The plant protection service of a farming province lends spraying aircraft to village cooperatives, and buys them by open tender.
We need a six-rotor crop-spraying drone that rides to the field in a small van and is worked by one trained farmer.

1. **Number and price.** 400 a year, at about EUR 3,500 each with tooling, without battery pack and radio transmitter.
2. **Load.** 10 litres of liquid, taken as 10 kg. At most 12.5 kg without pack and liquid, and 28 kg at take-off.
3. **Lift.** Thrust of at least twice the full weight. It hovers full on no more than 3,200 W. Each rotor's mounting bears 118 N of lift.
4. **Our packs.** 12 cells, 50 V when full, 4.2 kg, 180 x 130 x 110 mm, held by 25 mm webbing straps, with a QS8 plug. One pull by hand must cut all power.
5. **Size.** At most 2.25 m across in flight. One person folds it without tools to pass a 1,050 mm opening and stand under a 650 mm shelf, on its own landing gear, with every rotor unit at least 50 mm off the van's floor.
6. **Spraying.** 2.5 L/min, with the flow reported to the pilot. Filler opening of at least 80 mm. The tank is drained and its strainer rinsed without tools.
7. **Ground.** It lands in 80 mm stubble, and withstands landings at twice its full weight. A sideways push of 30 N on anything standing above the body bends nothing.
8. **Surroundings.** Pesticide mist, dust and strong sun, with a daily wipe-down. A broken rotor blade is changed in the field with hand keys.
9. **Maker.** A light-metal and plastics shop. It can't make carbon laminate, and its moulds for large hollow goods can't hold metal inserts.

# The design

## What the full tank asks of each arm

I allow 11.3 kg for the craft. With 4.2 kg of pack and 10 kg of liquid it takes off at 25.5 kg, so each rotor hovers at 25.5 x 9.81 / 6 = 42 N. The structure is sized for the brief's 118 N. A landing at twice full weight puts 25.5 x 9.81 x 2 / 4 = 125 N on each leg.

## Rotor circle against van door

Hover power falls as the propellers grow, but longer arms are harder to fold. I keep about 92 mm between neighbouring discs.

| Motor circle, propeller | Across, open | Hover at 92 % efficiency | Result |
|---|---|---|---|
| 1,200 mm, 510 mm | 1,710 mm | about 3.8 kW | Over 3,200 W |
| 1,400 mm, 608 mm | 2,008 mm | about 3.2 kW | Holds 3,200 W only at that 92 %, which few motors and controllers reach together |
| **1,480 mm, 648 mm** | 2,128 mm | about 3.0 kW | Chosen: holds 3,200 W at 87 % |
| 1,560 mm, 690 mm | 2,250 mm | about 2.8 kW | No slack in width, and needs longer legs to fold inside 1,050 mm |

## Where and which way the arms fold

| Fold | Result |
|---|---|
| Down, at the hub's edge | About 590 mm of arm hangs from a hinge 425 mm up. Raising the hub to suit breaks the 650 mm limit |
| Sideways, halfway out | Fits, but rotor torque tries to swing the arm, and lift doesn't hold the joint shut |
| **Down, halfway out** | Chosen: 313 mm from hinge to motor |

Folded, the craft is about 1,010 mm across, and the pods hang about 63 mm above the floor, outside the skids. Nothing else locks the rotors, and one that turned over would put its blades on the floor, 112 mm below the shaft. So six red hook-and-loop straps, 400 mm long and not in the model yet, come in the box, and each ties a pair of blades to its outer tube. They come off before the rotors start.

The hinge pin lies 15 mm below the arm's axis, so lift presses the joint's faces together above it. A knurled sleeve with an M42 x 1.5 thread slides over the hinge and draws the faces shut in five turns. At 118 N the faces carry 118 x 0.308 = 36.3 N m. They press at the top while the sleeve's lip pulls with 36.3 / 0.0386 = 940 N at the bottom. The tongue has 0.1 mm of play on its pin, which lets the faces seat. An O-ring under the lip drags against loosening.

## Arms and hub

Each arm is 30 x 1 mm tube of 7075. At the outer clamp's edge it bends with 118 x 0.6 = 71 N m; over 639 mm³ that is 111 MPa. Bought carbon tube would save about 0.4 kg over six arms. The mass limit doesn't need that and the price aim resists it, so the tubes are aluminium.

Two split clamps, 44 mm apart, hold each tube between two 2 mm plates. The outer clamp takes 118 x 608 / 44 + 118 = 1,750 N. A pin through the inner clamp keys the tube against turning and pulling out.

## Rotor, pump and hand joints

| Axis | Needs | Has |
|---|---|---|
| Rotor, hover | About 1.3 N m at 3,450 rpm | 1.5 N m rated |
| Rotor, full lift of 95 N | About 3 N m at 5,200 rpm, 57 A | 3 N m peak, 80 A controller |
| Blade pivot | 1.7 kN pull | Root (22 - 6.2) x 6 = 95 mm², 18 MPa on average; the peak at the hole and fatigue in damp, hot nylon must be worked out before release |
| Pump | 2.5 L/min | 5 L/min pump, 0.15 N m rated |
| Fold, sleeve, filler cap | Hand | No drive |

The motor turns 180 rpm/V, or 8,000 rpm unloaded at 44.4 V, so it needs no gearing. We buy wound stators and magnet rings and turn the base, bell and shaft. Lift passes from the bell to the shaft's head, then by the foot screw to the lower bearing, which is pressed in under a shoulder. The upper bearing floats on a wave washer. The bell is closed on top and flings air out under its lid.

## Tank, pack and legs

The tank hangs between four splayed legs, with the pack on a plate above it. That leaves 141 mm under the hub for the 110 mm pack, which slides in from behind over a 13 mm knob. Since the mould holds no inserts, 19 blind ones are set hot in cored bosses, and no fixing pierces the wall.

The legs are 18 x 1 mm tube, splayed 22.5 degrees. If all the landing load came through the hub, each would bend at its socket with 125 x 0.149 = 18.6 N m, or 87 MPa. The lowest spray gear is 100 mm above the ground.

Two 80-04 nozzles at 1.25 L/min each need 3 x (1.25 / 1.6)² = 1.8 bar.

## Pieces and how they are made

| Pieces | Material | Process, and what it asks |
|---|---|---|
| Hub plates, socket wall | 7075, 2 mm | Laser-cut; the bottom plate's dowel holes reamed in a jig |
| Arm tubes, legs, skids | 7075 tube | Sawn; arms and legs drilled in jigs |
| Knuckles; lock sleeve | 7075; 6061 | Turned, fork and tongue milled; sleeve's lip and thread in one chucking |
| Arm and tank clamps, blade yoke | 6061 | Milled |
| Pods, skid tees | A380 | Die-cast, 3 degree draft |
| Motor base and bell; shaft and spacer | 6061; stainless 303 | Turned; air slots milled |
| Leg sockets, mast foot, antenna seat | 6061 | Turned; sockets' slanted faces milled |
| Blades | PA6-GF30 | Injection-moulded, one form for each hand |
| Other hub walls; cover | ASA | Laser-cut, corners bent hot; vacuum-formed |
| Tank; its necks | HDPE | Rotomoulded; turned and spin-welded |
| Filler cap | PP | Moulded, then threaded on the lathe |
| Battery plate, controller tray | Phenolic laminate | Routed |
| Pump plate | 5052, 4 mm | Laser-cut |

At 2,400 pairs a year the pods repay a casting die. For 400 tanks a rotational mould is the modest tool.

The main bought parts are the stators, magnet rings, bearings, controllers, receiver, antenna, pump, flow meter, nozzles, strainer, plugs, fuses, hoses and fasteners.

## Leads and hoses

The pack plugs into the hub's metal rear wall, and its plug pulls straight back. Two 8 AWG leads, each in a second insulating sleeve, feed a board between the plates, with one fuse and one plug for each arm. A power pair and a signal lead run inside each arm. They lie in waves that give slack for the fold, and cross it in a braided sleeve. The spray gear's leads run down one leg. Hoses push into their ports.

## Assembly and service

Lower clamps, mast foot, legs and tank go on the bottom plate first, then the skids and board. Arms come complete from the bench, are laid on their key pins and clamped. Walls, top plate, cover, mast and propellers follow. To change a blade, both blade bolts and the strap under their heads come off. The flight controller is reached under the cover's four screws.

## Check against the brief

| Target | Verdict |
|---|---|
| EUR 3,500 | Not costed, which must be done, with tooling, before the tender; served by aluminium tubes, cast pods and the rotomoulded tank |
| 10 litres | To be tested by filling the first tank |
| 12.5 kg, 28 kg | 11.3 and 25.5 kg estimated; to be weighed |
| Twice full weight | To be tested; the propellers reach the motor's 3 N m at about 95 N, so 6 x 95 / 250 = 2.3 expected |
| 3,200 W | To be tested, and may be missed: the shafts alone take about 2,790 W, so motors and controllers together must reach 2,790 / 3,200 = 87 %. With 608 mm propellers it would be 92 %, which few reach; 87 % is still a high mark that one rotor must reach on a bench before the blade moulds are cut |
| 118 N on each mounting | To be tested; tube at 111 MPa by the clamp, and about 3 x 65 = 195 MPa at the rims of its stop screw holes |
| Pack fits; one pull cuts power | Met: 141 - 13 = 128 mm over the knob for 110 mm; the pack's plug is the only supply |
| 2.25 m open | Met, 2,128 mm |
| Folded without tools: 1,050 wide, 650 high, 50 off the floor | Met standing still only with the blades strapped up, and the model still lacks the straps: about 1,010, 566 and 63 mm. The ride is to be tested |
| 2.5 L/min, reported | To be tested; a plain receiver couldn't report to the pilot, so ours also sends telemetry, which the transmitter must be able to show |
| 80 mm filler; draining by hand | Met: 94 mm; the outlet cap unscrews by hand, and frees the strainer for rinsing |
| 80 mm stubble | Met, 100 mm |
| Landing at twice weight | To be tested; leg at 87 MPa if all four share the load. A landing on one skid, and the hub plate's bending at the leg sockets, are not worked out and must be before release |
| 30 N push | To be tested; mast at 89 MPa, pushed at the antenna's top |
| Mist, dust, sun | To be tested; the hub is drained but not sealed, so wipe it and don't hose it |
| Blade change with hand keys | Met: 2.5 mm hex key and 7 mm spanner |

The model below lacks the blade straps, and the sprung catch that the list below calls for. I release it for neither flight nor series until both are in.

These weak spots stay open:

- At 25.5 kg it is just over the 25 kg line that many aviation rules draw. A litre less liquid brings it under but misses the 10 litres, so the buyer has still to be asked which rules apply.
- The tank has no baffles, so a part load will slosh. Part loads must be flown before release, and baffles added if the craft sways.
- One fuse for all the motors would drop the craft when it blew, and with none a short could start a fire, so each arm has its own 60 A fuse on the board. Flight on five rotors has to be tested, and so has whether these fuses can break the pack's short-circuit current. No fuse guards the pair from the pack, only its second insulating sleeves. I have yet to ask the buyer whether the packs hold a fuse; if not, the pair needs one that bears the 300 A peak and blows later than an arm's fuse.
- A bent arm is replaced whole, with the top plate off.
- Only O-ring drag and hand torque keep the fold sleeves tight. That needs a season's vibration test. A loose one can let an arm drop with its rotor turning, so each sleeve also needs a sprung catch, released by hand. That need is missed: the catch has to hold wherever the sleeve comes tight and let go in a gloved hand, and its teeth, spring and seat are still to be worked out.

design.py (build123d, millimetres) builds the pieces and their assembly, and ends with product, the parts list, where each made piece names the folder of its shop programs. Its other words: bodies: what moves as one, the first standing still; joins: how the copies of a body hold; joints: a tree, each at 0 in the pose drawn; stops: copies that meet at the end of a range; cables: drawn only; order: each copy with the way it comes from, and how far; show: about six seconds of the product at work; slings: cloth or cord fast to two bodies; carries: the load of its use; yearly: how many are made in a year; spec: the ratings, loads, sizes and flows of such a product; drives: what moves each axis; tools: tool points with their payload; balances: it walks, flies, swims or balances. Part 1 of 3:

FILE: design.py
"""Agricultural spraying hexacopter: 1,480 mm motor circle, 10 litre tank, flight battery not fitted."""
import functools
import math

from build123d import *


def sin(degrees):
    return math.sin(math.radians(degrees))


def cos(degrees):
    return math.cos(math.radians(degrees))


def tan(degrees):
    return math.tan(math.radians(degrees))


# ---------------------------------------------------------------- sizes
# Layout. Arm 1 points along +x; the filler cap is the front, toward -y.
ARMS = 6
ARM_PITCH = 360 / ARMS
ARM_Z = 440
MOTOR_RADIUS = 740
ROTOR_ANGLES = (90, 141, 28, 92, 139, 24)
M3_CLEAR, M4_CLEAR, M3_CORE, M4_CORE, M5_CORE = 3.4, 4.5, 2.5, 3.3, 4.2
EDGE = 0.5  # lead-in chamfer
GLUE_GAP = 0.1
PIN_HOLE = 3.1  # the tip of an M3 screw keys a tube

PLATE_T = 2
PLATE_BREAK = 0.3  # the open edges of both plates are broken by this
HUB_GAP = 44
HUB_FLOOR, HUB_ROOF = ARM_Z - HUB_GAP / 2, ARM_Z + HUB_GAP / 2
HUB_UNDER, HUB_TOP = HUB_FLOOR - PLATE_T, HUB_ROOF + PLATE_T
HUB_APOTHEM, HUB_END, HUB_CORNER = 144, 135, 10
HUB_OPENING = 132
WALL_T, WALL_INSET, WALL_BEND, WALL_PLAY = 2, 4, 4, 0.2
WALL_APOTHEM, WALL_END = HUB_APOTHEM - WALL_INSET, HUB_END - WALL_INSET
END_WALL_L = 97.6
TAB_W, TAB_H, END_TAB_X, CORNER_TAB_AT = 12, 1.8, 32, 34
SLOT_W, SLOT_L = 2.3, 14.6
CLAMP_W, CLAMP_T, CLAMP_SLIT = 44, 16, 0.6
PINCH_Y, PINCH_TAP, PINCH_HEAD_HOLE, CLAMP_SCREW_Y, CLAMP_TAP = 18.5, 10.5, 6, 11, 7.2
CLAMP_RADII = (88, WALL_APOTHEM - CLAMP_T / 2)
DOWEL_D, DOWEL_L, KEY_L, DOWEL_PRESS, DOWEL_PLAY = 4, 8, 12, 0.01, 0.05  # a dowel places each lower clamp; the inner one runs on into the tube
HUB_DRAIN_D, HUB_DRAIN_RADIUS = 5, 75
GASKET_T, GASKET_GAP, GASKET_W = 3, 2, 5  # closed-cell foam, squeezed by a third
COVER_T, COVER_DRAFT, COVER_RISE, COVER_CROWN, COVER_EDGE = 2, 3, 17, 1400, 3.5
COVER_Z = HUB_TOP + GASKET_GAP
BLISTER_BASE, BLISTER_TOP, BLISTER_FOOT, BLISTER_H = (112, 166), (60, 84), 14, 31
COVER_SCREW_X, COVER_SCREW_Z = 7, 3.4
BLOCK_L, BLOCK_W, BLOCK_H, BLOCK_REBATE, BLOCK_SCREW_X, BLOCK_SCREW_IN = 40, 12, 8.2, 3.3, 15, 7.5
BLOCK_Y = HUB_END - COVER_T / cos(COVER_DRAFT)

# Electronics in the hub
BOARD_APOTHEM, BOARD_T, BOARD_CORNER, BOARD_HOLE = 54, 2, 4, 3.2
POST_D, POST_H, POST_RADIUS, POST_ANGLES = 7, 14, 48, (30, 150, 210, 330)
BOARD_Z = HUB_FLOOR + POST_H
BOARD_TOP = BOARD_Z + BOARD_T
DAMPER_D, DAMPER_H = 8, 15
TRAY_L, TRAY_W, TRAY_T = 94, 58, 2
TRAY_Z = BOARD_TOP + DAMPER_H
CONTROLLER = (54, 40, 16)
RECEIVER, RECEIVER_Y = (46, 22, 12), -112
XT60, XT30 = (15.5, 8.2), (10.2, 5.2)  # plug width and height
FUSE, FUSE_RADIUS = (11, 7.5, 7), 33  # one for each arm, inward of its socket
SOCKET_PIN_RADIUS, SOCKET_BACK, SOCKET_FRONT, PLUG_L = 46, 2, 7.7, 16
PUMP_SOCKET_RADIUS, PLUG_WALL, PLUG_PRESS = 51, 0.9, 0.02
LEAD_X, LEAD_Y, LEAD_D = 6, 48, 6.5  # the 8 AWG pair lies on its pads on the board
XT60_PITCH, XT60_HOLE, XT30_PITCH, XT30_HOLE = 7.2, 2.7, 5, 1.9
HEADER_AT, METER_HEADER_AT, PUMP_HEADER_AT = (-4.5, 36), (0, -36), (8.5, -36)  # JST GH
INLET, INLET_AT, INLET_SCREW_X = (26, 13), (-24, 19), 17  # QS8 anti-spark socket in the rear wall
GROMMET, GROMMET_AT = (8, 14), (-95, -48)  # bore and hole for the spray gear's leads; an XT30 plug passes the hole
WALL_GROMMET, WALL_GROMMET_AT = (3, 12), (26, 24)  # for the antenna's lead; its JST GH plug passes the hole

# Antenna mast
MAST_Y, MAST_D, MAST_BORE, MAST_L = 150, 8, 6, 126
MAST_TAB_W, STAY_W, STAY_HOLE = 34, 15, 8.2  # the mast stands on the bottom plate and is stayed by the top one
FOOT_D, FOOT_T, FOOT_NECK, FOOT_H, FOOT_SCREW_RADIUS = 30, 6, 14, 28, 11
FOOT_ANGLES = (90, 210, 330)
MAST_KEY_AT, MAST_KEY_L = 12, 10  # a set screw passes the mast's rear wall and bears on its front wall
ANTENNA_LEAD_D, MAST_CLIP_AT = 3, 78  # the lead runs down behind the mast
SEAT_NECK, SEAT_H, SEAT_D, SEAT_T, SEAT_DEPTH = 12, 21, 40, 2, 17
PUCK_D, PUCK_H = 66, 12

TUBE_D, TUBE_WALL = 30, 1
TUBE_START = 78
FOLD_RADIUS = 432  # the faces of the fold, under the sleeve
SOCKET_D, SOCKET_DEPTH = 36, 30
CABLE_BORE, FLARE_D, FLARE_L = 19, 21.6, 3  # the cable way flares toward the fold
INNER_L, OUTER_L = 47, 36
COLLAR_D, COLLAR_L = 40, 11
THREAD_D, THREAD_PITCH, THREAD_L = 42, 1.5, 9  # M42 x 1.5 on the outer knuckle
RING_BORE_D, RING_CORD, RING_GROOVE, RING_X = 33, 2, 2.7, -14  # O-ring under the sleeve's lip, squeezed by 15 %
PIN_X, PIN_Z, PIN_D, PIN_L = -5, -15, 4, 20  # hardened ISO 8734 hinge pin
PIN_FIT, PIN_PLAY = 0.03, 0.1  # it is bonded in the fork; the tongue's play lets the faces seat
TONGUE_W, TONGUE_R, FORK_W, FORK_DEPTH, PIN_SPOT_D, PIN_SPOT_Y = 8, 4, 8.1, 9.2, 6, 10.5
STOP_SCREW_X, OUTER_SCREW_X = -41.5, 24
STOP_SCREW_ANGLES, OUTER_SCREW_ANGLES = (0, 180), (-90, 0, 90)
SLEEVE_D, SLEEVE_L, SLEEVE_X = 46, 27, -19
LIP_BORE, SLEEVE_THREAD_L, SLEEVE_RELIEF = 36.4, 8, 3
SLEEVE_TRAVEL = SLEEVE_X - STOP_SCREW_X - 5.5 / 2  # back to the heads of the stop screws
FOLD_ANGLE = 90  # downward
SLACK_SWING, SLACK_STEP = 7.5, 35  # the leads' wave inside the tubes
BRAID_D, BRAID_Z, BRAID_HALF = 10.5, -2, 45  # the braided sleeve that binds them across the fold

# Motor pod, about the motor's axis and the tube's
POD_D, POD_DRAFT, POD_DECK, POD_DEPTH, POD_SLIT = 70, 3, 10, 20, 0.4
TOP_WALL, BOTTOM_WALL, POD_BLEND = 3, 2.5, 0.6
POD_MOUTH, POD_TUBE_END, POD_SLEEVE_D = -83, -41, 36
LUG_START, LUG_HALF, LUG_T = -76, 25.5, 4
POD_SCREW_X, POD_SCREW_Y = (-69, -60), (-21.5, 21.5)
POD_SCREWS = [(x, y) for x in POD_SCREW_X for y in POD_SCREW_Y]
LUG_PAD_H, LUG_PAD_W, LUG_PAD_END, LUG_PAD_DRAFT = 0.25, 5, 3, 20  # pads round the screws stand in the slit, and seat once the tube is gripped
POD_PIN_X = -72
NOSE_X, NOSE_HALF, NOSE_CORNER, NOSE_TOP, NOSE_DEPTH = 47, 20, 7, 9, 15
NOSE_SCREWS = [(36, -11), (36, 11)]
NOSE_BOSS, NOSE_TAP, PASSAGE_W = 8.3, 6.1, 26
LENS_W, LENS_H, LENS_RISE, LENS_WALL, LENS_FLANGE, LENS_Z = 21, 9, 4, 1.5, (25, 11, 1.2), -6.4
LAMP_BOARD, LAMP_LEAD_Y = (23, 10, 1), 1.5
ESC, ESC_X, DRAIN_X, DRAIN_D = (44, 30, 14), 5, -24, 4

# Outrunner motor
BELL_D, BELL_RIM, BELL_TOP, BELL_FLAT_D, BELL_HUB_D = 69, 33, 39, 34, 35
AIR_W, AIR_RADIUS, AIR_H = 8, 23.5, 2.5  # radial air ways, from this radius outward
OUTLET_ANGLES, INLET_ANGLES = range(0, 360, 30), range(60, 301, 30)  # under the bell's lid, and in the base beside the phase wires
BASE_D, BASE_T, BASE_SPIGOT, BASE_HUB_D = 67, 3, 2, 37
STATOR_D, STATOR_BORE, STATOR_Z, STATOR_H, STATOR_SLOTS, STATOR_YOKE_D = 62, 24, 15.5, 15, 24, 39
STATOR_TOP = STATOR_Z + STATOR_H
RING_Z, RING_BORE, MAGNETS, MAGNET_BORE = 13.6, 65.6, 28, 62.8
BEARING = (8, 19, 6)  # 698-2RS
BEARING_SEAT, SLIDING_SEAT, JOURNAL = BEARING[1] - 0.015, BEARING[1] + 0.01, BEARING[0] + 0.005  # N7 below, H7 above, k5
WAVE_WASHER, SPACER_D, SPACER_BORE = (15.5, 18.5, 1), 11, 8.1  # the washer is 2 high when free, and lifts the upper outer ring with 30 N
BEARING_Z = (POD_DECK - BASE_SPIGOT, STATOR_TOP - BEARING[2])
SHAFT_D, SHAFT_PRESS, SHAFT_HEAD_D, SHAFT_HEAD_H, SHAFT_TAP = 8, 0.03, 12, 2, 10
SHAFT_FOOT = BEARING_Z[0] + 0.5  # it ends short, so that its screw clamps both inner rings and the spacer against the bell
BASE_SCREWS = [(16 * cos(a), 16 * sin(a)) for a in (45, 135, 225, 315)]
PHASE_RADIUS, PHASE_ANGLES, PHASE_HOLE, PHASE_D = 24, (-16, 0, 16), 4.5, 3.5  # 14 AWG

PIVOT_RADIUS, ROOT_T, ROOT_W, ROOT_L, ROOT_END = 26, 6, 22, 23, 12.5
YOKE_DISC_D, YOKE_DISC_T, YOKE_BAR_T, YOKE_W = 34, 7, 3.5, 15
YOKE_SCREWS = [(x, y) for x in (-6, 6) for y in (-11.8, 11.8)]
STRAP_T, SHIM_T, SHIM_D = 3, 0.5, 14
BLADE_Z = BELL_TOP + YOKE_DISC_T + YOKE_BAR_T + SHIM_T + ROOT_T / 2
PIVOT_HOLE, ROOT_HOLE, BUSH_D, BUSH_BORE, BUSH_L, BUSH_FLANGE_D, BUSH_FLANGE_T = 6, 6.2, 5.96, 4.1, 13, 9, 0.8
BLADE_LAND = 0.8  # blunt edges
BLADE_FOLD = (-124, 140)  # back to the yoke, forward to the strap
# distance from the pivot, leading edge, trailing edge, pitch angle, thickness
BLADE_ROWS = [(10, 8.5, -8.5, 0, 4.8), (20, 10.5, -11.5, 8, 5), (30, 12, -18, 18, 4.8), (44, 14, -26, 23, 4.6), (64, 15, -29, 22, 4.4),
              (94, 16, -27, 17, 4), (140, 17, -24, 13, 3.6), (184, 16, -20, 10, 3.1), (228, 15, -16, 8, 2.6), (262, 13, -13, 7, 2.1),
              (285, 11, -11, 7, 1.8), (298, 6, -9, 7, 1.5)]

LEG_D, LEG_WALL, SPLAY, LEG_Y = 18, 1, 22.5, 75
SKID_X, SKID_L, FOAM_D, FOAM_L = 272, 516, 34, 164
SKID_Z = FOAM_D / 2
LEG_SPAN = (HUB_UNDER - SKID_Z) / cos(SPLAY)
LEG_TOP_X = SKID_X - LEG_SPAN * sin(SPLAY)
LEG_START, LEG_L, LEG_RING_D = 17, 403, 25
WEDGE_D, WEDGE_H, LEG_SOCKET_L, LEG_SOCKET_BORE, LEG_BOLT_AT = 36, 15, 42, 12, 32
LEG_SCREWS, LEG_TAP = [(12 * cos(a), 12 * sin(a)) for a in (60, 180, 300)], 8
TEE_D, TEE_HALF, TEE_UP, TEE_SLIT, TEE_WEB, TEE_SCREW, TEE_DRAFT = 24, 18, 34, 0.5, 7, 13, 3  # the pinch screws stand close to both tubes
HANGER_AT, HANGER_H, HANGER_REACH, HANGER_T, HANGER_NECK, HANGER_HALF, HANGER_SCREW_Y = 190, 22, 24, 4, 12, 24, 18
HANGER_FILLET = 3.5
LOOM_D, CLIP_GAP, CLIP_AT = 8, 1, (75, 120)  # the spray gear's three leads run down the front left leg

# Tank, in the frame's coordinates. Each face is three of its points; those off the middle are mirrored.
TANK_WALL, TANK_ROUND = 3, 7
TANK_TOP, TANK_FLOOR, TANK_BOTTOM, TANK_HALF, TANK_REAR = 282, 268, 156, 154, 190
INSERT_KNURL, INSERT_BODY, INSERT_L, INSERT_THREAD = 8, 7.7, 10, 8.5  # M4 inserts are heat-set in blind bosses, since the rotational mould holds none
POCKET_D, POCKET_L = INSERT_KNURL - 0.4, INSERT_L + 1  # the wall closes behind each pocket
PAD_H, PAD_HALF, PADS = 4, 80, ((-88, 11), (-28, 9), (28, 9), (102, 25))  # middle and half length; straps pass between them
BOSS_RISE, BOSS_HALF = 7, (17, 30)
WELL_HALF, WELL_FRONT, NOTCH_HALF, WELL_SLOPE = 90, -104, 20, 30
NECK_Y = -204
NECK_D, NECK_PITCH, NECK_H, NECK_MOUTH, NECK_HOLE, NECK_WAIST, NECK_RELIEF = 112, 3, 26, 94, 100, 107, 5
NOSE_DECK, NOSE_RADIUS, NOSE_BLEND = 270, 71, 8
NECK_TOP, NECK_SPIGOT = NOSE_DECK + NECK_H, NECK_HOLE - 0.4
NOSE_FRONT, NOSE_CREASE, CHIN_Y, CHIN_Z = -276, 243, -240, 193
CHIN_GROOVE_HALF, CHIN_GROOVE_H = 32, 8
SUMP_Y, SUMP_Z, SUMP_D = -122, 144, 56
SPOUT_D, SPOUT_PITCH, SPOUT_H, SPOUT_BORE, SPOUT_HOLE, SPOUT_WAIST, SPOUT_RELIEF = 40, 2, 14, 25, 31, 36.5, 4  # M40 x 2
STRAINER_D, STRAINER_H, OUTLET_D, OUTLET_DROP = 21, 48, 54, 28
TANK_FACES = [
    ((0, 0, TANK_TOP), (1, 0, TANK_TOP), (0, 1, TANK_TOP)),
    ((TANK_HALF, 0, 0), (TANK_HALF, 1, 0), (TANK_HALF, 0, 1)),
    ((TANK_HALF, 0, 203), (TANK_HALF, 1, 203), (75, 0, TANK_BOTTOM)),
    ((0, 0, TANK_BOTTOM), (1, 0, TANK_BOTTOM), (0, 1, TANK_BOTTOM)),
    ((127, -124, TANK_TOP), (147, -150, 228), (72, -172, 228)),
    ((147, -150, 228), (72, -172, 228), (66, -160, TANK_BOTTOM)),
    ((0, -134, TANK_TOP), (1, -134, TANK_TOP), (0, -170, 228)),
    ((0, -170, 228), (1, -170, 228), (0, -156, TANK_BOTTOM)),
    ((0, 108, TANK_TOP), (1, 108, TANK_TOP), (0, TANK_REAR, 252)),
    ((0, TANK_REAR, 0), (1, TANK_REAR, 0), (0, TANK_REAR, 1)),
    ((TANK_HALF, 150, 0), (TANK_HALF, 150, 1), (114, TANK_REAR, 0))]
NOSE_FACES = [
    ((0, 0, NOSE_DECK), (1, 0, NOSE_DECK), (0, 1, NOSE_DECK)),
    ((69, 0, NOSE_DECK), (69, 1, NOSE_DECK), (70, 0, NOSE_CREASE)),
    ((70, 0, NOSE_CREASE), (70, 1, NOSE_CREASE), (55, 0, CHIN_Z)),
    ((0, NOSE_FRONT, 0), (1, NOSE_FRONT, 0), (0, NOSE_FRONT, 1)),
    ((0, NOSE_FRONT, NOSE_CREASE), (1, NOSE_FRONT, NOSE_CREASE), (0, CHIN_Y, CHIN_Z)),
    ((0, CHIN_Y, CHIN_Z), (1, CHIN_Y, CHIN_Z), (0, -160, 164)),
    ((0, -122, 0), (1, -122, 0), (0, -122, 1))]
CHIN_GROOVE_FACES = [  # a shallow groove under the chin, which runs out toward the belly
    ((0, CHIN_Y, CHIN_Z + CHIN_GROOVE_H), (1, CHIN_Y, CHIN_Z + CHIN_GROOVE_H), (0, -200, 176)),
    ((CHIN_GROOVE_HALF, CHIN_Y, CHIN_Z), (CHIN_GROOVE_HALF, CHIN_Y + 1, CHIN_Z), (CHIN_GROOVE_HALF - 1, CHIN_Y, CHIN_Z + 1))]
CHIN_INSERT_X, CHIN_INSERT_DOWN, RIM_INSERT = 36, 15, (34, -123)
CAP_Z, CAP_D, CAP_SKIRT, CAP_WALL, CAP_H, CAP_BOSS_D, VENT_D, VENT_HEAD_D = 274, 120, 24, 2.5, 33, 30, 12, 29
CAP_RIBS, CAP_SCALLOPS = (105, 225, 345), 6
SEAL_T, SEAL_SQUEEZE, SEAL_SEAT, SEAL_PRESS = 2, 0.4, NECK_D - NECK_PITCH, 0.8
CAP_SQUEEZE = 0.6  # the cap's seal is closed-cell EPDM foam, which a hand can squeeze
TETHER_T, TETHER_W, TETHER_REACH, TETHER_BEND, TETHER_RING, TETHER_EYE = 1.5, 13, 75, 11, (117, 111), (27, 13)
DECK_T, DECK_HALF, DECK_FRONT, DECK_REAR, DECK_TAB = 3, 88, -102, 90, (35, 22, 146)
DECK_Z = TANK_FLOOR + PAD_H
DECK_SCREWS, DECK_SINK_D, KNOB_Y = [(-50, -88), (50, -88)], 9, 116
STRAP_SLOTS = [(x, y) for x in (-80, -70, 0, 70, 80) for y in (-56, 0, 56)]
STRAP_SLOT, VENT_SLOT, VENT_SLOT_X, VENT_SLOT_PITCH, VENT_SLOT_COUNT, VENT_SLOT_ANGLE = (26, 3), (42, 4), 37, 16, 9, 30

# Spray gear under the tank
SPRAY_T, SPRAY_HALF, SPRAY_FRONT, SPRAY_BAR = 4, 52, -6, 24
SPRAY_Z = TANK_BOTTOM - SPRAY_T
SPRAY_SCREWS = [(x, y) for x in (-44, 44) for y in (4, 132)]
NOZZLE_X, NOZZLE_Y, NOZZLE_HOLE, NOZZLE_STUD = 110, 150, 6.6, 12  # the 80 degree fans clear the skids
FAN_TURN = 10  # both fans are turned by this, and pass each other
PUMP_SCREWS = [(x, y) for x in (-32, 32) for y in (56, 104)]
PUMP_D, PUMP_HEAD_L, PUMP_L, PUMP_DROP, FOOT_PAD = 46, 42, 122, 27, 3
HOSE_Z = SPRAY_Z - PUMP_DROP
METER_AT, METER_SCREW_X = (-NOZZLE_X, 84), 17
SUCTION, DELIVERY = (12, 9), (8, 5)  # hose and bore
PORT_REACH, PORT_DEPTH, PORT_GRIP, PUMP_PORT_X, PUMP_PORT_Y, NOZZLE_L, ORIFICE = 24, 10, 0.96, 37, 24, 52, 1.5


# ---------------------------------------------------------------- helpers
UP = (Align.CENTER, Align.CENTER, Align.MIN)


def half_section(outside, inside=()):
    """The section of a round piece about Z, from (diameter, z) steps that run upward."""
    bore = list(inside) or [(0, outside[0][1]), (0, outside[-1][1])]
    with BuildSketch(Plane.XZ) as section:
        Polygon(*[(d / 2, z) for d, z in [*outside, *bore[::-1]]], align=None)
    return section.sketch


def along_x(sketch):
    """The same section, laid about X."""
    return sketch.rotate(Axis.Y, 90)


def turned(x, y, angle):
    return x * cos(angle) - y * sin(angle), x * sin(angle) + y * cos(angle)


def drilled(at, along, d, depth, core=None, thread=0):
    """The room of a hole with its drill point; a tapped hole is d wide for the length of its thread, then core wide."""
    tip = core or d
    steps = [(d, -1), (d, thread), (core, thread)] if core else [(d, -1)]
    with BuildPart() as hole:
        revolve(half_section([*steps, (tip, depth), (0.001, depth + 0.3 * tip)]), Axis.Z)
    return hole.part.moved(Location(Plane(at, z_dir=along)))


def hub_corners(inset=0):
    """A hexagon with a flat for each arm, cut short fore and aft."""
    apothem, end = HUB_APOTHEM - inset, HUB_END - inset
    side, nose = apothem * tan(30), (apothem / cos(30) - end) / tan(30)
    half = [(apothem, -side), (apothem, side), (nose, end), (-nose, end)]
    return half + [(-x, -y) for x, y in half]


def hub_outline(inset=0, z=0):
    with BuildSketch(Plane.XY.offset(z)) as outline:
        Polygon(*hub_corners(inset), align=None)
        fillet(outline.vertices(), HUB_CORNER - inset)
    return outline.sketch


CORNER_ANGLES = (30, 150, 210, 330)
DOWELS = [turned(r, 0, ARM_PITCH * k) for k in range(ARMS) for r in CLAMP_RADII]
CLAMP_SCREWS, PINCH_SCREWS = ([turned(r, s * y, ARM_PITCH * k) for k in range(ARMS) for r in CLAMP_RADII for s in (-1, 1)] for y in (CLAMP_SCREW_Y, PINCH_Y))
POSTS = [turned(POST_RADIUS, 0, a) for a in POST_ANGLES]
FOOT_SCREWS = [turned(FOOT_SCREW_RADIUS, 0, a) for a in FOOT_ANGLES]
LEG_CORNERS = [(1, -1), (1, 1), (-1, -1), (-1, 1)]
LEG_PLATE_SCREWS = [(sx * (LEG_TOP_X + x), sy * LEG_Y + sx * y) for sx, sy in LEG_CORNERS for x, y in LEG_SCREWS]
BLOCK_SCREWS = [(x, s * (BLOCK_Y - BLOCK_SCREW_IN)) for s in (1, -1) for x in (-BLOCK_SCREW_X, BLOCK_SCREW_X)]
WALL_LEG = WALL_APOTHEM * tan(30)  # from an arm's axis to the corner of the wall
WALL_SLOTS = ([(x, s * (WALL_END - WALL_T / 2), 0) for s in (1, -1) for x in (-END_TAB_X, END_TAB_X)] +
              [(*turned(WALL_APOTHEM - WALL_T / 2, s * (WALL_LEG - CORNER_TAB_AT), a - 30 * s), a - 30 * s + 90) for a in CORNER_ANGLES for s in (1, -1)])


# ---------------------------------------------------------------- hub
def plate_outline(tab):
    """The hub's outline, with a tab of this width round the mast."""
    with BuildSketch() as outline:
        add(hub_outline())
        with Locations((0, MAST_Y - tab)):
            SlotOverall(3 * tab, tab, rotation=90)
        fillet([v for v in outline.vertices() if abs(v.Y - HUB_END) < 0.01 and abs(v.X) < tab], 5)
    return outline.sketch


def pierced_plate(tab, holes):
    """A hub plate as it is cut, with the slots for the walls' tabs."""
    with BuildSketch() as flat:
        add(plate_outline(tab))
        for d, places in holes:
            with Locations(*places):
                Circle(d / 2, mode=Mode.SUBTRACT)
        with Locations(*[Location((x, y), angle) for x, y, angle in WALL_SLOTS]):
            SlotOverall(SLOT_L, SLOT_W, mode=Mode.SUBTRACT)
    return flat.sketch


BOTTOM_HOLES = [(M3_CLEAR, [*POSTS, *[(x, MAST_Y + y) for x, y in FOOT_SCREWS]]), (M4_CLEAR, [*CLAMP_SCREWS, *LEG_PLATE_SCREWS]), (GROMMET[1], [GROMMET_AT]),
                (HUB_DRAIN_D, [(0, MAST_Y), *[turned(HUB_DRAIN_RADIUS, 0, a) for a in CORNER_ANGLES]])]
TOP_HOLES = [(M3_CLEAR, BLOCK_SCREWS), (M4_CLEAR, CLAMP_SCREWS), (PINCH_HEAD_HOLE, PINCH_SCREWS), (STAY_HOLE, [(0, MAST_Y)]), (HUB_OPENING, [(0, 0)])]


def make_bottom_plate():
    with BuildPart() as plate:
        extrude(pierced_plate(MAST_TAB_W, BOTTOM_HOLES), PLATE_T)
        with Locations(*DOWELS):
            Hole((DOWEL_D + DOWEL_PLAY) / 2)
    return plate.part


def make_top_plate():
    with BuildPart() as plate:
        extrude(pierced_plate(STAY_W, TOP_HOLES), PLATE_T)
    return plate.part


def clamp_outline():
    """Half an arm clamp, about the tube's axis."""
    with BuildSketch() as outline:
        with Locations((0, CLAMP_SLIT / 2)):
            Rectangle(CLAMP_W, (HUB_GAP - CLAMP_SLIT) / 2, align=(Align.CENTER, Align.MIN))
        Circle(TUBE_D / 2, mode=Mode.SUBTRACT)
        chamfer(outline.vertices(), EDGE)
    return outline.sketch


def clamp_half():
    """Its back is tapped for the plate's screws."""
    with BuildPart() as clamp:
        extrude(clamp_outline(), CLAMP_T / 2, both=True)
        for x in (-CLAMP_SCREW_Y, CLAMP_SCREW_Y):
            add(drilled((x, HUB_GAP / 2, 0), (0, -1, 0), 4, CLAMP_TAP + 1.2, M4_CORE, CLAMP_TAP), mode=Mode.SUBTRACT)
    return clamp.part


def make_upper_clamp():
    with BuildPart() as clamp:
        add(clamp_half())
        with Locations(Plane.XZ.offset(-HUB_GAP / 2).reverse()):
            with Locations((-PINCH_Y, 0), (PINCH_Y, 0)):
                Hole(M3_CLEAR / 2)
    return clamp.part


def make_lower_clamp():
    with BuildPart() as clamp:
        add(clamp_half())
        for x in (-PINCH_Y, PINCH_Y):
            add(drilled((x, CLAMP_SLIT / 2, 0), (0, 1, 0), 3, PINCH_TAP + 2, M3_CORE, PINCH_TAP), mode=Mode.SUBTRACT)
        with Locations(Plane.XZ.offset(-HUB_GAP / 2).reverse()):
            Hole((DOWEL_D - DOWEL_PRESS) / 2)
    return clamp.part


def wall_outline(length, tabs):
    with BuildSketch() as outline:
        Rectangle(length, HUB_GAP - WALL_PLAY, align=(Align.CENTER, Align.MIN))
        with Locations(*[(x, -TAB_H) for x in tabs]):
            Rectangle(TAB_W, HUB_GAP - WALL_PLAY + 2 * TAB_H, align=(Align.CENTER, Align.MIN))
    return outline.sketch


def make_end_wall():
    with BuildPart() as wall:
        extrude(wall_outline(END_WALL_L, (-END_TAB_X, END_TAB_X)), WALL_T)
    return wall.part


INLET_SCREWS = [(INLET_AT[0] + s * INLET_SCREW_X, INLET_AT[1]) for s in (-1, 1)]


def socket_wall_outline():
    with BuildSketch() as outline:
        add(wall_outline(END_WALL_L, (-END_TAB_X, END_TAB_X)))
        with Locations(INLET_AT):
            RectangleRounded(INLET[0] + 0.4, INLET[1] + 0.4, 3.2, mode=Mode.SUBTRACT)
        with Locations(*INLET_SCREWS):
            Circle(M3_CLEAR / 2, mode=Mode.SUBTRACT)
        with Locations(WALL_GROMMET_AT):
            Circle(WALL_GROMMET[1] / 2, mode=Mode.SUBTRACT)
    return outline.sketch


def make_socket_wall():
    """The hub's rear wall, of metal: the battery's plug is pulled straight back from it, clear of the pack."""
    with BuildPart() as wall:
        extrude(socket_wall_outline(), WALL_T)
    return wall.part


CORNER_WALL_L = WALL_LEG - CLAMP_W / 2 - WALL_PLAY


def make_corner_wall():
    """Two faces of the hub between neighbouring clamps; the origin is their outer corner, and the first runs along -x."""
    height, setback = HUB_GAP - WALL_PLAY, (WALL_BEND + WALL_T) * tan(ARM_PITCH / 2)
    with BuildPart() as wall:
        with BuildSketch(Plane.XZ):
            with BuildLine():
                run = Line((-CORNER_WALL_L, 0), (-setback, 0))
                bend = JernArc(run @ 1, run % 1, WALL_BEND + WALL_T, ARM_PITCH)
                away = Line(bend @ 1, turned(CORNER_WALL_L, 0, ARM_PITCH))
                end = Line(away @ 1, turned(CORNER_WALL_L, WALL_T, ARM_PITCH))
                back = Line(end @ 1, turned(setback, WALL_T, ARM_PITCH))
                inner = JernArc(back @ 1, back % 1, WALL_BEND, -ARM_PITCH)
                Polyline(inner @ 1, (-CORNER_WALL_L, WALL_T), run @ 0)
            make_face()
        extrude(amount=height, dir=(0, 1, 0))
        for turn, x in ((0, -CORNER_TAB_AT), (ARM_PITCH, CORNER_TAB_AT)):
            with Locations(Rot(0, -turn, 0) * Pos(x, height / 2, WALL_T / 2)):
                Box(TAB_W, height + 2 * TAB_H, WALL_T)
    return wall.part


def gasket_outline():
    with BuildSketch() as ring:
        add(hub_outline())
        add(hub_outline(GASKET_W), mode=Mode.SUBTRACT)
    return ring.sketch


def make_cover_gasket():
    with BuildPart() as gasket:
        extrude(gasket_outline(), GASKET_T)
    return gasket.part


def cover_body(inset=0, below=0):
    """The cover as a solid, or the room under it: a drafted skirt, a low dome and a raised, faceted centre."""
    lean, top = tan(COVER_DRAFT), BLISTER_H - inset
    rise = BLISTER_H - BLISTER_FOOT
    slopes = [(b - t) / 2 / rise for b, t in zip(BLISTER_BASE, BLISTER_TOP)]
    size = lambda z: [t + 2 * s * (BLISTER_H - z) - 2 * inset * math.hypot(1, s) for t, s in zip(BLISTER_TOP, slopes)]
    with BuildPart() as body:
        extrude(hub_outline(inset - below * lean, -below), COVER_RISE + below, taper=COVER_DRAFT)
        with BuildSketch(Plane.XZ):
            with BuildLine():
                crown = CenterArc((0, COVER_RISE - COVER_CROWN), COVER_CROWN - inset, 80, 10)
                Polyline(crown @ 1, (0, -below - 20), ((crown @ 0).X, -below - 20), crown @ 0)
            make_face()
        revolve(axis=Axis.Z, mode=Mode.INTERSECT)
        fillet([e for e in body.edges() if e.bounding_box().min.Z > 1 and e.length > 0.1], COVER_EDGE - inset)
        for z in (BLISTER_FOOT - 4, top):
            with BuildSketch(Plane.XY.offset(z)):
                Rectangle(*size(z))
        loft(ruled=True)
    return body.part


COVER_SCREWS = [Plane((x, s * (HUB_END - COVER_SCREW_Z * tan(COVER_DRAFT)), COVER_SCREW_Z), z_dir=(0, s * cos(COVER_DRAFT), sin(COVER_DRAFT)))
                for s in (1, -1) for x in (-COVER_SCREW_X, COVER_SCREW_X)]


def make_cover():
    with BuildPart() as cover:
        add(cover_body())
        add(cover_body(COVER_T, below=1), mode=Mode.SUBTRACT)
        with Locations(*COVER_SCREWS):
            Cylinder(M3_CLEAR / 2, 4 * COVER_T, mode=Mode.SUBTRACT)
    return cover.part


# y outward from the cover's inner face, z above the top plate
BLOCK_SECTION = [(-BLOCK_W, 0), (-BLOCK_REBATE, 0), (-BLOCK_REBATE, GASKET_GAP), (0, GASKET_GAP), (-(BLOCK_H - GASKET_GAP) * tan(COVER_DRAFT), BLOCK_H), (-BLOCK_W, BLOCK_H)]
BLOCK_FACE_Z = GASKET_GAP + COVER_SCREW_Z - COVER_T * sin(COVER_DRAFT)
BLOCK_FACE_Y = -(BLOCK_FACE_Z - GASKET_GAP) * tan(COVER_DRAFT)


def make_cover_block():
    with BuildPart() as block:
        with BuildSketch(Plane.YZ):
            Polygon(*BLOCK_SECTION, align=None)
        extrude(amount=BLOCK_L / 2, both=True)
        for s in (-1, 1):
            add(drilled((s * BLOCK_SCREW_X, -BLOCK_SCREW_IN, 0), (0, 0, 1), 3, BLOCK_H + 1), mode=Mode.SUBTRACT)
            add(drilled((s * COVER_SCREW_X, BLOCK_FACE_Y, BLOCK_FACE_Z), (0, -cos(COVER_DRAFT), -sin(COVER_DRAFT)), 3, BLOCK_W + 1), mode=Mode.SUBTRACT)
    return block.part


# ---------------------------------------------------------------- electronics
def board_outline():
    with BuildSketch() as outline:
        RegularPolygon(BOARD_APOTHEM, ARMS, major_radius=False, rotation=30)
        fillet(outline.vertices(), BOARD_CORNER)
    return outline.sketch


def make_power_board():
    with BuildPart() as board:
        extrude(board_outline(), BOARD_T)
        for d, places in ((BOARD_HOLE, POSTS), (XT30_HOLE, [(s * XT30_PITCH / 2, -PUMP_SOCKET_RADIUS) for s in (-1, 1)]),
                          (XT60_HOLE, [turned(SOCKET_PIN_RADIUS, s * XT60_PITCH / 2, ARM_PITCH * k) for k in range(ARMS) for s in (-1, 1)])):
            with Locations(*places):
                Hole(d / 2)
    return board.part


POST_OUTSIDE = [(POST_D - 2 * EDGE, 0), (POST_D, EDGE), (POST_D, POST_H - EDGE), (POST_D - 2 * EDGE, POST_H)]


def make_board_post():
    with BuildPart() as post:
        revolve(half_section(POST_OUTSIDE, [(3, 0), (3, POST_H)]), Axis.Z)
    return post.part


def tray_outline():
    with BuildSketch() as outline:
        RectangleRounded(TRAY_L, TRAY_W, 5)
    return outline.sketch


def make_controller_tray():
    with BuildPart() as tray:
        extrude(tray_outline(), TRAY_T)
        with Locations(*POSTS):
            Hole(M3_CLEAR / 2)
    return tray.part


def lamp_board_outline():
    with BuildSketch() as outline:
        RectangleRounded(*LAMP_BOARD[:2], 1)
    return outline.sketch


def make_lamp_board():
    with BuildPart() as board:
        extrude(lamp_board_outline(), LAMP_BOARD[2])
    return board.part


MAST_SEAT = MAST_D + GLUE_GAP
FOOT_OUTSIDE = [(FOOT_D - 2 * EDGE, 0), (FOOT_D, EDGE), (FOOT_D, FOOT_T - EDGE), (FOOT_D - 2 * EDGE, FOOT_T), (FOOT_NECK, FOOT_T), (FOOT_NECK, FOOT_H - 1), (FOOT_NECK - 2, FOOT_H)]
FOOT_INSIDE = [(MAST_BORE, 0), (MAST_BORE, FOOT_T), (MAST_SEAT, FOOT_T), (MAST_SEAT, FOOT_H - EDGE), (MAST_SEAT + 2 * EDGE, FOOT_H)]
SEAT_OUTSIDE = [(SEAT_NECK - 1, 0), (SEAT_NECK, EDGE), (SEAT_NECK, SEAT_H - SEAT_T - 2), (SEAT_NECK + 4, SEAT_H - SEAT_T), (SEAT_D - 1, SEAT_H - SEAT_T), (SEAT_D, SEAT_H - SEAT_T + EDGE), (SEAT_D, SEAT_H)]
SEAT_INSIDE = [(MAST_SEAT + 2 * EDGE, 0), (MAST_SEAT, EDGE), (MAST_SEAT, SEAT_DEPTH), (MAST_BORE, SEAT_DEPTH), (MAST_BORE, SEAT_H)]


def make_mast_foot():
    with BuildPart() as foot:
        revolve(half_section(FOOT_OUTSIDE, FOOT_INSIDE), Axis.Z)
        with Locations(*FOOT_SCREWS):
            Hole(3 / 2)
        with Locations(Plane((0, 0, FOOT_T + MAST_KEY_AT), z_dir=(0, 1, 0))):
            Cylinder(3 / 2, FOOT_NECK, align=UP, mode=Mode.SUBTRACT)
    return foot.part


def make_mast():
    with BuildPart() as mast:
        with BuildSketch():
            Circle(MAST_D / 2)
            Circle(MAST_BORE / 2, mode=Mode.SUBTRACT)
        extrude(amount=MAST_L)
        with Locations(Plane((0, 0, MAST_KEY_AT), z_dir=(0, 1, 0))):
            Cylinder(PIN_HOLE / 2, MAST_D, align=UP, mode=Mode.SUBTRACT)
    return mast.part


def make_antenna_seat():
    with BuildPart() as seat:
        revolve(half_section(SEAT_OUTSIDE, SEAT_INSIDE), Axis.Z)
    return seat.part


# ---------------------------------------------------------------- arms
INNER_TUBE_L = FOLD_RADIUS - INNER_L + SOCKET_DEPTH - TUBE_START
INNER_TUBE_HOLE, INNER_TUBE_KEY = FOLD_RADIUS + STOP_SCREW_X - TUBE_START, CLAMP_RADII[0] - TUBE_START
OUTER_TUBE_START = FOLD_RADIUS + OUTER_L - SOCKET_DEPTH
OUTER_TUBE_L = MOTOR_RADIUS + POD_TUBE_END - OUTER_TUBE_START
OUTER_TUBE_HOLES = [(FOLD_RADIUS + OUTER_SCREW_X - OUTER_TUBE_START, a) for a in OUTER_SCREW_ANGLES] + [(MOTOR_RADIUS + POD_PIN_X - OUTER_TUBE_START, 0)]


def tube_section(d, wall, plane):
    with BuildSketch(plane) as section:
        Circle(d / 2)
        Circle(d / 2 - wall, mode=Mode.SUBTRACT)
    return section.sketch


def make_inner_tube():
    with BuildPart() as tube:
        extrude(tube_section(TUBE_D, TUBE_WALL, Plane.YZ), INNER_TUBE_L)
        with Locations((INNER_TUBE_HOLE, 0, 0)):
            Hole(PIN_HOLE / 2)
        with Locations((INNER_TUBE_KEY, 0, -TUBE_D)):
            Cylinder((DOWEL_D + DOWEL_PLAY) / 2, TUBE_D, align=UP, mode=Mode.SUBTRACT)
    return tube.part


def make_outer_tube():
    with BuildPart() as tube:
        extrude(tube_section(TUBE_D, TUBE_WALL, Plane.YZ), OUTER_TUBE_L)
        for x, angle in OUTER_TUBE_HOLES:
            with Locations(Location((x, 0, 0), (angle, 0, 0))):
                Cylinder(PIN_HOLE / 2, TUBE_D, align=(Align.CENTER, Align.CENTER, Align.MIN), mode=Mode.SUBTRACT)
    return tube.part


TUBE_SEAT = TUBE_D + GLUE_GAP
RING_SPAN = (RING_X - RING_GROOVE / 2, RING_X + RING_GROOVE / 2)
INNER_OUTSIDE = [(SOCKET_D - 2, -INNER_L), (SOCKET_D, 1 - INNER_L), (SOCKET_D, -COLLAR_L), (COLLAR_D - 0.4, -COLLAR_L), (COLLAR_D, 0.2 - COLLAR_L), (COLLAR_D, -EDGE), (COLLAR_D - 2 * EDGE, 0)]
INNER_INSIDE = [(TUBE_SEAT + 2 * EDGE, -INNER_L), (TUBE_SEAT, EDGE - INNER_L), (TUBE_SEAT, SOCKET_DEPTH - INNER_L), (CABLE_BORE + 2, SOCKET_DEPTH - INNER_L),
                (CABLE_BORE, SOCKET_DEPTH - INNER_L + 1), (CABLE_BORE, -FLARE_L), (FLARE_D, 0)]


def make_inner_knuckle():
    """The hub's half of the fold, about the face that the other half meets. The sleeve pulls on its collar, and a fork at its lower edge holds the pin."""
    with BuildPart() as knuckle:
        revolve(along_x(half_section(INNER_OUTSIDE, INNER_INSIDE)), Axis.X)
        revolve(along_x(half_section([(COLLAR_D, x) for x in RING_SPAN], [(RING_BORE_D, x) for x in RING_SPAN])), Axis.X, mode=Mode.SUBTRACT)
        with BuildSketch(Plane.XZ):  # the fork's cheeks are rounded about the pin
            with Locations((PIN_X, PIN_Z)):
                Rectangle(-2 * PIN_X, -2 * PIN_X, align=(Align.MIN, Align.MAX))
                Circle(-PIN_X, mode=Mode.SUBTRACT)
        extrude(amount=COLLAR_D / 2, both=True, mode=Mode.SUBTRACT)
        Box(FORK_DEPTH, FORK_W, COLLAR_D, align=(Align.MAX, Align.CENTER, Align.MAX), mode=Mode.SUBTRACT)
        with Locations(Plane((PIN_X, PIN_SPOT_Y, PIN_Z), z_dir=(0, 1, 0))):
            Cylinder(PIN_SPOT_D / 2, COLLAR_D, align=(Align.CENTER, Align.CENTER, Align.MIN), mode=Mode.SUBTRACT)
            Hole((PIN_D + PIN_FIT) / 2)
        with Locations((STOP_SCREW_X, 0, 0)):
            Hole(3 / 2)
    return knuckle.part


OUTER_OUTSIDE = [(THREAD_D - 2, 0), (THREAD_D, 1), (THREAD_D, THREAD_L - 1), (THREAD_D - 2, THREAD_L), (SOCKET_D, THREAD_L), (SOCKET_D, OUTER_L - 1), (SOCKET_D - 2, OUTER_L)]
OUTER_INSIDE = [(FLARE_D, 0), (CABLE_BORE, FLARE_L), (CABLE_BORE, OUTER_L - SOCKET_DEPTH - 1), (CABLE_BORE + 2, OUTER_L - SOCKET_DEPTH), (TUBE_SEAT, OUTER_L - SOCKET_DEPTH),
                (TUBE_SEAT, OUTER_L - EDGE), (TUBE_SEAT + 2 * EDGE, OUTER_L)]


def make_outer_knuckle():
    """The folding half, with the sleeve's thread and a tongue for the pin."""
    with BuildPart() as knuckle:
        revolve(along_x(half_section(OUTER_OUTSIDE, OUTER_INSIDE)), Axis.X)
        with BuildSketch(Plane.XZ):
            with Locations((PIN_X, PIN_Z)):
                Rectangle(-PIN_X, 2 * TONGUE_R, align=(Align.MIN, Align.CENTER))
                Circle(TONGUE_R)
                Circle((PIN_D + PIN_PLAY) / 2, mode=Mode.SUBTRACT)
        extrude(amount=TONGUE_W / 2, both=True)
        for angle in OUTER_SCREW_ANGLES:
            with Locations(Location((OUTER_SCREW_X, 0, 0), (angle, 0, 0))):
                Cylinder(3 / 2, SOCKET_D, align=(Align.CENTER, Align.CENTER, Align.MIN), mode=Mode.SUBTRACT)
    return knuckle.part


LIP_L, SLEEVE_BORE, SLEEVE_THREAD_AT = -COLLAR_L - SLEEVE_X, THREAD_D - THREAD_PITCH, SLEEVE_L - SLEEVE_THREAD_L
RELIEF_D, RELIEF_AT = THREAD_D + 0.3, SLEEVE_THREAD_AT - SLEEVE_RELIEF
SLEEVE_OUTSIDE = [(SLEEVE_D - 4, 0), (SLEEVE_D, 2), (SLEEVE_D, SLEEVE_L - EDGE), (SLEEVE_D - 2 * EDGE, SLEEVE_L)]
SLEEVE_INSIDE = [(LIP_BORE + 2 * EDGE, 0), (LIP_BORE, EDGE), (LIP_BORE, LIP_L - 1), (LIP_BORE + 0.8, LIP_L), (SLEEVE_BORE, LIP_L), (SLEEVE_BORE, RELIEF_AT),
                 (RELIEF_D, RELIEF_AT), (RELIEF_D, SLEEVE_THREAD_AT), (THREAD_D, SLEEVE_THREAD_AT), (THREAD_D, SLEEVE_L)]


def make_lock_sleeve():
    """A knurled union nut. It slides over the hinge and takes five turns on the outer knuckle, while its lip pulls on the inner one's collar: the faces are drawn shut.
    For the last two turns the lip rides on the O-ring, whose drag keeps it from working loose."""
    with BuildPart() as sleeve:
        revolve(along_x(half_section(SLEEVE_OUTSIDE, SLEEVE_INSIDE)), Axis.X)
    return sleeve.part


# ---------------------------------------------------------------- motor pods
def drafted_slab(x0, x1, half, corner, z0, z1, draft=POD_DRAFT, edge=0):
    """A rounded block that narrows from z0 toward z1, where its edge may be rounded too."""
    with BuildPart() as slab:
        with BuildSketch(Plane.XY.offset(z0)):
            with Locations(((x0 + x1) / 2, 0)):
                RectangleRounded(x1 - x0, 2 * half, corner)
        extrude(amount=z1 - z0, taper=draft)
        if edge:
            fillet(slab.faces().sort_by(Axis.Z)[-1 if z1 > z0 else 0].edges(), edge)
    return slab.part


def drafted_drum(d, z0, z1, at=(0, 0), draft=POD_DRAFT):
    ends = sorted([(d, z0), (d - 2 * abs(z1 - z0) * tan(draft), z1)], key=lambda step: step[1])
    with BuildPart() as drum:
        revolve(half_section(ends), Axis.Z)
    return drum.part.moved(Pos(*at))


def trough(d, x0, x1, z0, side):
    """Half a cylinder along X beyond z0, with drafted ends."""
    with BuildPart() as half:
        with BuildSketch(Plane.YZ.offset(x0 - 1)):
            Circle(d / 2)
        extrude(amount=x1 - x0 + 2)
        add(drafted_slab(x0, x1, d, 2, z0, side * d / 1.8), mode=Mode.INTERSECT)
    return half.part


def creases(part):
    """The sharp inside edges of a casting."""
    def hollow(edge):
        normals = [face.normal_at(edge @ 0.5) for face in part.faces() if edge in face.edges()]
        return normals[0].dot(normals[-1]) < 0.9 and part.is_inside(edge @ 0.5 + (normals[0] - normals[-1]).normalized() * 0.05)
    return part.edges().filter_by(hollow)


@functools.cache
def pod_top_body():
    with BuildPart() as body:
        add(trough(POD_SLEEVE_D, POD_MOUTH, -20, 0, 1))
        add(drafted_drum(BELL_D + 3, POD_DECK, 2 * POD_DECK, draft=-POD_DRAFT), mode=Mode.SUBTRACT)
        add(drafted_drum(POD_D, 0, POD_DECK))
        with BuildPart(mode=Mode.ADD) as nose:
            add(drafted_slab(0, NOSE_X, NOSE_HALF, NOSE_CORNER, 0, NOSE_TOP))
            chamfer(nose.faces().sort_by(Axis.Z)[-1].edges(), 2.5)
        add(drafted_slab(LUG_START, -15, LUG_HALF, 4, 0, LUG_T))
        fillet(creases(body.part), POD_BLEND)
    return body.part

def make_pod_top(machined=True):
    """Die-cast saddle and motor deck; the nose's bosses stand as far into the slit as the lugs' pads."""
    roof = POD_DECK - TOP_WALL
    with BuildPart() as room:
        add(drafted_drum(POD_D - 2 * TOP_WALL, -1, roof))
        fillet(room.edges().sort_by(Axis.Z)[-1], 1.5)
        add(drafted_slab(0, NOSE_X - TOP_WALL, NOSE_HALF - TOP_WALL, NOSE_CORNER - TOP_WALL, -1, NOSE_TOP - TOP_WALL, edge=1))
        add(drafted_slab(POD_TUBE_END - 5, -20, PASSAGE_W / 2, 2, -1, roof - 0.5, edge=1))
        add(trough(TUBE_D, POD_MOUTH - 2, POD_TUBE_END + 1, -1, 1))
    with BuildPart() as top:
        add(pod_top_body())
        add(room.part, mode=Mode.SUBTRACT)
        for at in NOSE_SCREWS:
            add(drafted_drum(NOSE_BOSS, roof, -LUG_PAD_H, at))
        fillet(creases(top.part), POD_BLEND)
        with Locations(*[(0, y) for y in POD_SCREW_Y]):
            add(drafted_slab(POD_SCREW_X[0] - LUG_PAD_END, POD_SCREW_X[1] + LUG_PAD_END, LUG_PAD_W / 2, 1.5, 0, -LUG_PAD_H, draft=LUG_PAD_DRAFT))
        if machined:
            with BuildSketch(Plane.XY.offset(roof - 1)):
                Circle((STATOR_BORE + 0.1) / 2)
                with Locations(*BASE_SCREWS):
                    Circle(M3_CLEAR / 2)
                with Locations(*[turned(PHASE_RADIUS, 0, a) for a in PHASE_ANGLES]):
                    Circle(PHASE_HOLE / 2)
            extrude(amount=TOP_WALL + 2, mode=Mode.SUBTRACT)
            with Locations(*POD_SCREWS):
                Hole(M3_CLEAR / 2)
            with Locations((POD_PIN_X, 0)):
                Hole(3 / 2)
            for x, y in NOSE_SCREWS:
                add(drilled((x, y, -LUG_PAD_H), (0, 0, 1), 3, NOSE_TAP + 1, M3_CORE, NOSE_TAP), mode=Mode.SUBTRACT)
    return top.part


@functools.cache
def pod_bottom_body():
    with BuildPart() as body:
        add(drafted_drum(POD_D, -POD_SLIT, -POD_DEPTH))
        fillet(body.edges().sort_by(Axis.Z)[0], 4)
        add(trough(POD_SLEEVE_D, POD_MOUTH, -20, -POD_SLIT, -1))
        add(drafted_slab(0, NOSE_X, NOSE_HALF, NOSE_CORNER, -POD_SLIT, -NOSE_DEPTH))
        add(drafted_slab(LUG_START, -15, LUG_HALF, 4, -POD_SLIT, -LUG_T))
        fillet(creases(body.part), POD_BLEND)
    return body.part


def pod_bottom_room():
    """The hollow of the lower shell, with the notch for the lens."""
    floor = BOTTOM_WALL - POD_DEPTH
    with BuildPart() as room:
        add(drafted_drum(POD_D - 2 * BOTTOM_WALL, -POD_SLIT, floor))
        fillet(room.edges().sort_by(Axis.Z)[0], 1.5)
        add(drafted_slab(0, NOSE_X - BOTTOM_WALL, NOSE_HALF - BOTTOM_WALL, NOSE_CORNER - BOTTOM_WALL, -POD_SLIT, BOTTOM_WALL - NOSE_DEPTH, edge=1))
        add(drafted_slab(POD_TUBE_END - 5, -20, PASSAGE_W / 2, 2, -POD_SLIT, -LUG_T))
        add(trough(TUBE_D, POD_MOUTH - 2, -20, -POD_SLIT, -1))
        add(drafted_slab(NOSE_X - 6, NOSE_X + 6, LENS_W / 2 + 0.8, 1, -POD_SLIT, LENS_Z - LENS_H / 2 - 0.2))
    return room.part


def make_pod_bottom(machined=True):
    """Die-cast; its floor is the speed controller's heat sink, and has a drain."""
    with BuildPart() as bottom:
        add(pod_bottom_body())
        add(pod_bottom_room(), mode=Mode.SUBTRACT)
        for at in NOSE_SCREWS:
            add(drafted_drum(NOSE_BOSS, 1 - NOSE_DEPTH, -POD_SLIT, at))
            add(drafted_drum(M3_CLEAR, -NOSE_DEPTH, 0, at, draft=-2.5), mode=Mode.SUBTRACT)
        fillet(creases(bottom.part), POD_BLEND)
        if machined:
            with Locations(*POD_SCREWS):
                Hole(3 / 2)
            with Locations((DRAIN_X, 0)):
                Hole(DRAIN_D / 2)
    return bottom.part


def lens_body():
    with BuildPart() as body:
        add(drafted_slab(-LENS_FLANGE[0] / 2, LENS_FLANGE[0] / 2, LENS_FLANGE[1] / 2, 1.5, -LENS_FLANGE[2], 0, draft=1))
        add(drafted_slab(-LENS_W / 2, LENS_W / 2, LENS_H / 2, 2.5, 0, LENS_RISE, draft=2))
        fillet(body.faces().sort_by(Axis.Z)[-1].edges(), 1.5)
    return body.part


def make_lamp_lens():
    with BuildPart() as lens:
        add(lens_body())
        add(drafted_slab(LENS_WALL - LENS_W / 2, LENS_W / 2 - LENS_WALL, LENS_H / 2 - LENS_WALL, 1, -LENS_FLANGE[2], LENS_RISE - LENS_WALL, draft=2, edge=0.6), mode=Mode.SUBTRACT)
    return lens.part


# ---------------------------------------------------------------- motors
BASE_OUTSIDE = [(STATOR_BORE - 2 * EDGE, BEARING_Z[0]), (STATOR_BORE, BEARING_Z[0] + EDGE), (STATOR_BORE, POD_DECK), (BASE_D, POD_DECK), (BASE_D, POD_DECK + BASE_T),
                (BASE_HUB_D, POD_DECK + BASE_T), (BASE_HUB_D, STATOR_Z), (STATOR_BORE, STATOR_Z), (STATOR_BORE, STATOR_TOP - EDGE), (STATOR_BORE - 2 * EDGE, STATOR_TOP)]
BASE_SHOULDER, WAVE_Z = BEARING[1] - 3, BEARING_Z[1] - WAVE_WASHER[2]
BASE_INSIDE = [(BEARING[1] + 0.6, BEARING_Z[0]), (BEARING_SEAT, BEARING_Z[0] + 0.3), (BEARING_SEAT, BEARING_Z[0] + BEARING[2]), (BASE_SHOULDER, BEARING_Z[0] + BEARING[2]),
               (BASE_SHOULDER, WAVE_Z), (SLIDING_SEAT, WAVE_Z), (SLIDING_SEAT, STATOR_TOP - 0.3), (BEARING[1] + 0.6, STATOR_TOP)]
AIR_L = BELL_D / 2 - AIR_RADIUS + AIR_W


def air_ways(angles, z):
    with BuildSketch(Plane.XY.offset(z)) as ways:
        with Locations(*[Rot(0, 0, a) * Pos(AIR_RADIUS + (AIR_L - AIR_W) / 2, 0) for a in angles]):
            SlotOverall(AIR_L, AIR_W)
    return ways.sketch


def make_motor_base():
    """Cooling air comes in through the slots in its flange. The lower bearing is pressed in and takes the thrust; the upper one floats on the wave washer."""
    with BuildPart() as base:
        revolve(half_section(BASE_OUTSIDE, BASE_INSIDE), Axis.Z)
        extrude(air_ways(INLET_ANGLES, POD_DECK), BASE_T, mode=Mode.SUBTRACT)
        with Locations(*BASE_SCREWS):
            Hole(3 / 2)
        with Locations(*[turned(PHASE_RADIUS, 0, a) for a in PHASE_ANGLES]):
            Hole(PHASE_HOLE / 2)
    return base.part


BELL_SPIGOT, BELL_SPIGOT_Z, BELL_HUB_Z, BELL_NOSE_D = RING_BORE - 0.06, BELL_RIM - 2, STATOR_TOP + 1, 11
BELL_RECESS_D, BELL_ROOF, BELL_LID = BELL_SPIGOT - 3.5, BELL_RIM + 0.2, BELL_RIM + AIR_H
BELL_OUTSIDE = [(BELL_SPIGOT - 0.6, BELL_SPIGOT_Z), (BELL_SPIGOT, BELL_SPIGOT_Z + 0.3), (BELL_SPIGOT, BELL_RIM), (BELL_D, BELL_RIM), (BELL_D, BELL_LID + 0.8),
                (BELL_D - 3, BELL_LID + 1.4), (BELL_FLAT_D, BELL_TOP)]
BELL_UNDER = [(BELL_NOSE_D, STATOR_TOP), (BELL_NOSE_D, BELL_HUB_Z), (BELL_HUB_D, BELL_HUB_Z), (BELL_HUB_D, BELL_ROOF), (BELL_RECESS_D, BELL_ROOF), (BELL_RECESS_D, BELL_SPIGOT_Z)]


def make_motor_bell():
    """The rotor's lid, closed on top; the vanes between its slots fling air out and draw it up through the winding.
    Its nose bears on the upper bearing, and the magnet ring is bonded on its spigot."""
    with BuildPart() as bell:
        revolve(half_section([*BELL_UNDER, *BELL_OUTSIDE], [(SHAFT_D, STATOR_TOP), (SHAFT_D, BELL_TOP - EDGE), (SHAFT_D + 2 * EDGE, BELL_TOP)]), Axis.Z)
        extrude(air_ways(OUTLET_ANGLES, STATOR_TOP), BELL_LID - STATOR_TOP, mode=Mode.SUBTRACT)
        with Locations(*YOKE_SCREWS):
            Hole(3 / 2)
    return bell.part


SHAFT_OUTSIDE = [(SHAFT_D - 2 * EDGE, SHAFT_FOOT), (JOURNAL, SHAFT_FOOT + EDGE), (JOURNAL, STATOR_TOP), (SHAFT_D + SHAFT_PRESS, STATOR_TOP + EDGE), (SHAFT_D + SHAFT_PRESS, BELL_TOP),
                 (SHAFT_HEAD_D, BELL_TOP), (SHAFT_HEAD_D, BELL_TOP + SHAFT_HEAD_H - EDGE), (SHAFT_HEAD_D - 2 * EDGE, BELL_TOP + SHAFT_HEAD_H)]


def make_motor_shaft():
    """Its head takes the thrust and centres the blade yoke."""
    with BuildPart() as shaft:
        revolve(half_section(SHAFT_OUTSIDE), Axis.Z)
        add(drilled((0, 0, SHAFT_FOOT), (0, 0, 1), 5, SHAFT_TAP + 3, M5_CORE, SHAFT_TAP), mode=Mode.SUBTRACT)
    return shaft.part


SPACER_L = BEARING_Z[1] - BEARING_Z[0] - BEARING[2]


def make_bearing_spacer():
    """It carries the shaft screw's clamp from one inner ring to the other, past the balls."""
    with BuildPart() as spacer:
        extrude(tube_section(SPACER_D, (SPACER_D - SPACER_BORE) / 2, Plane.XY), SPACER_L)
    return spacer.part
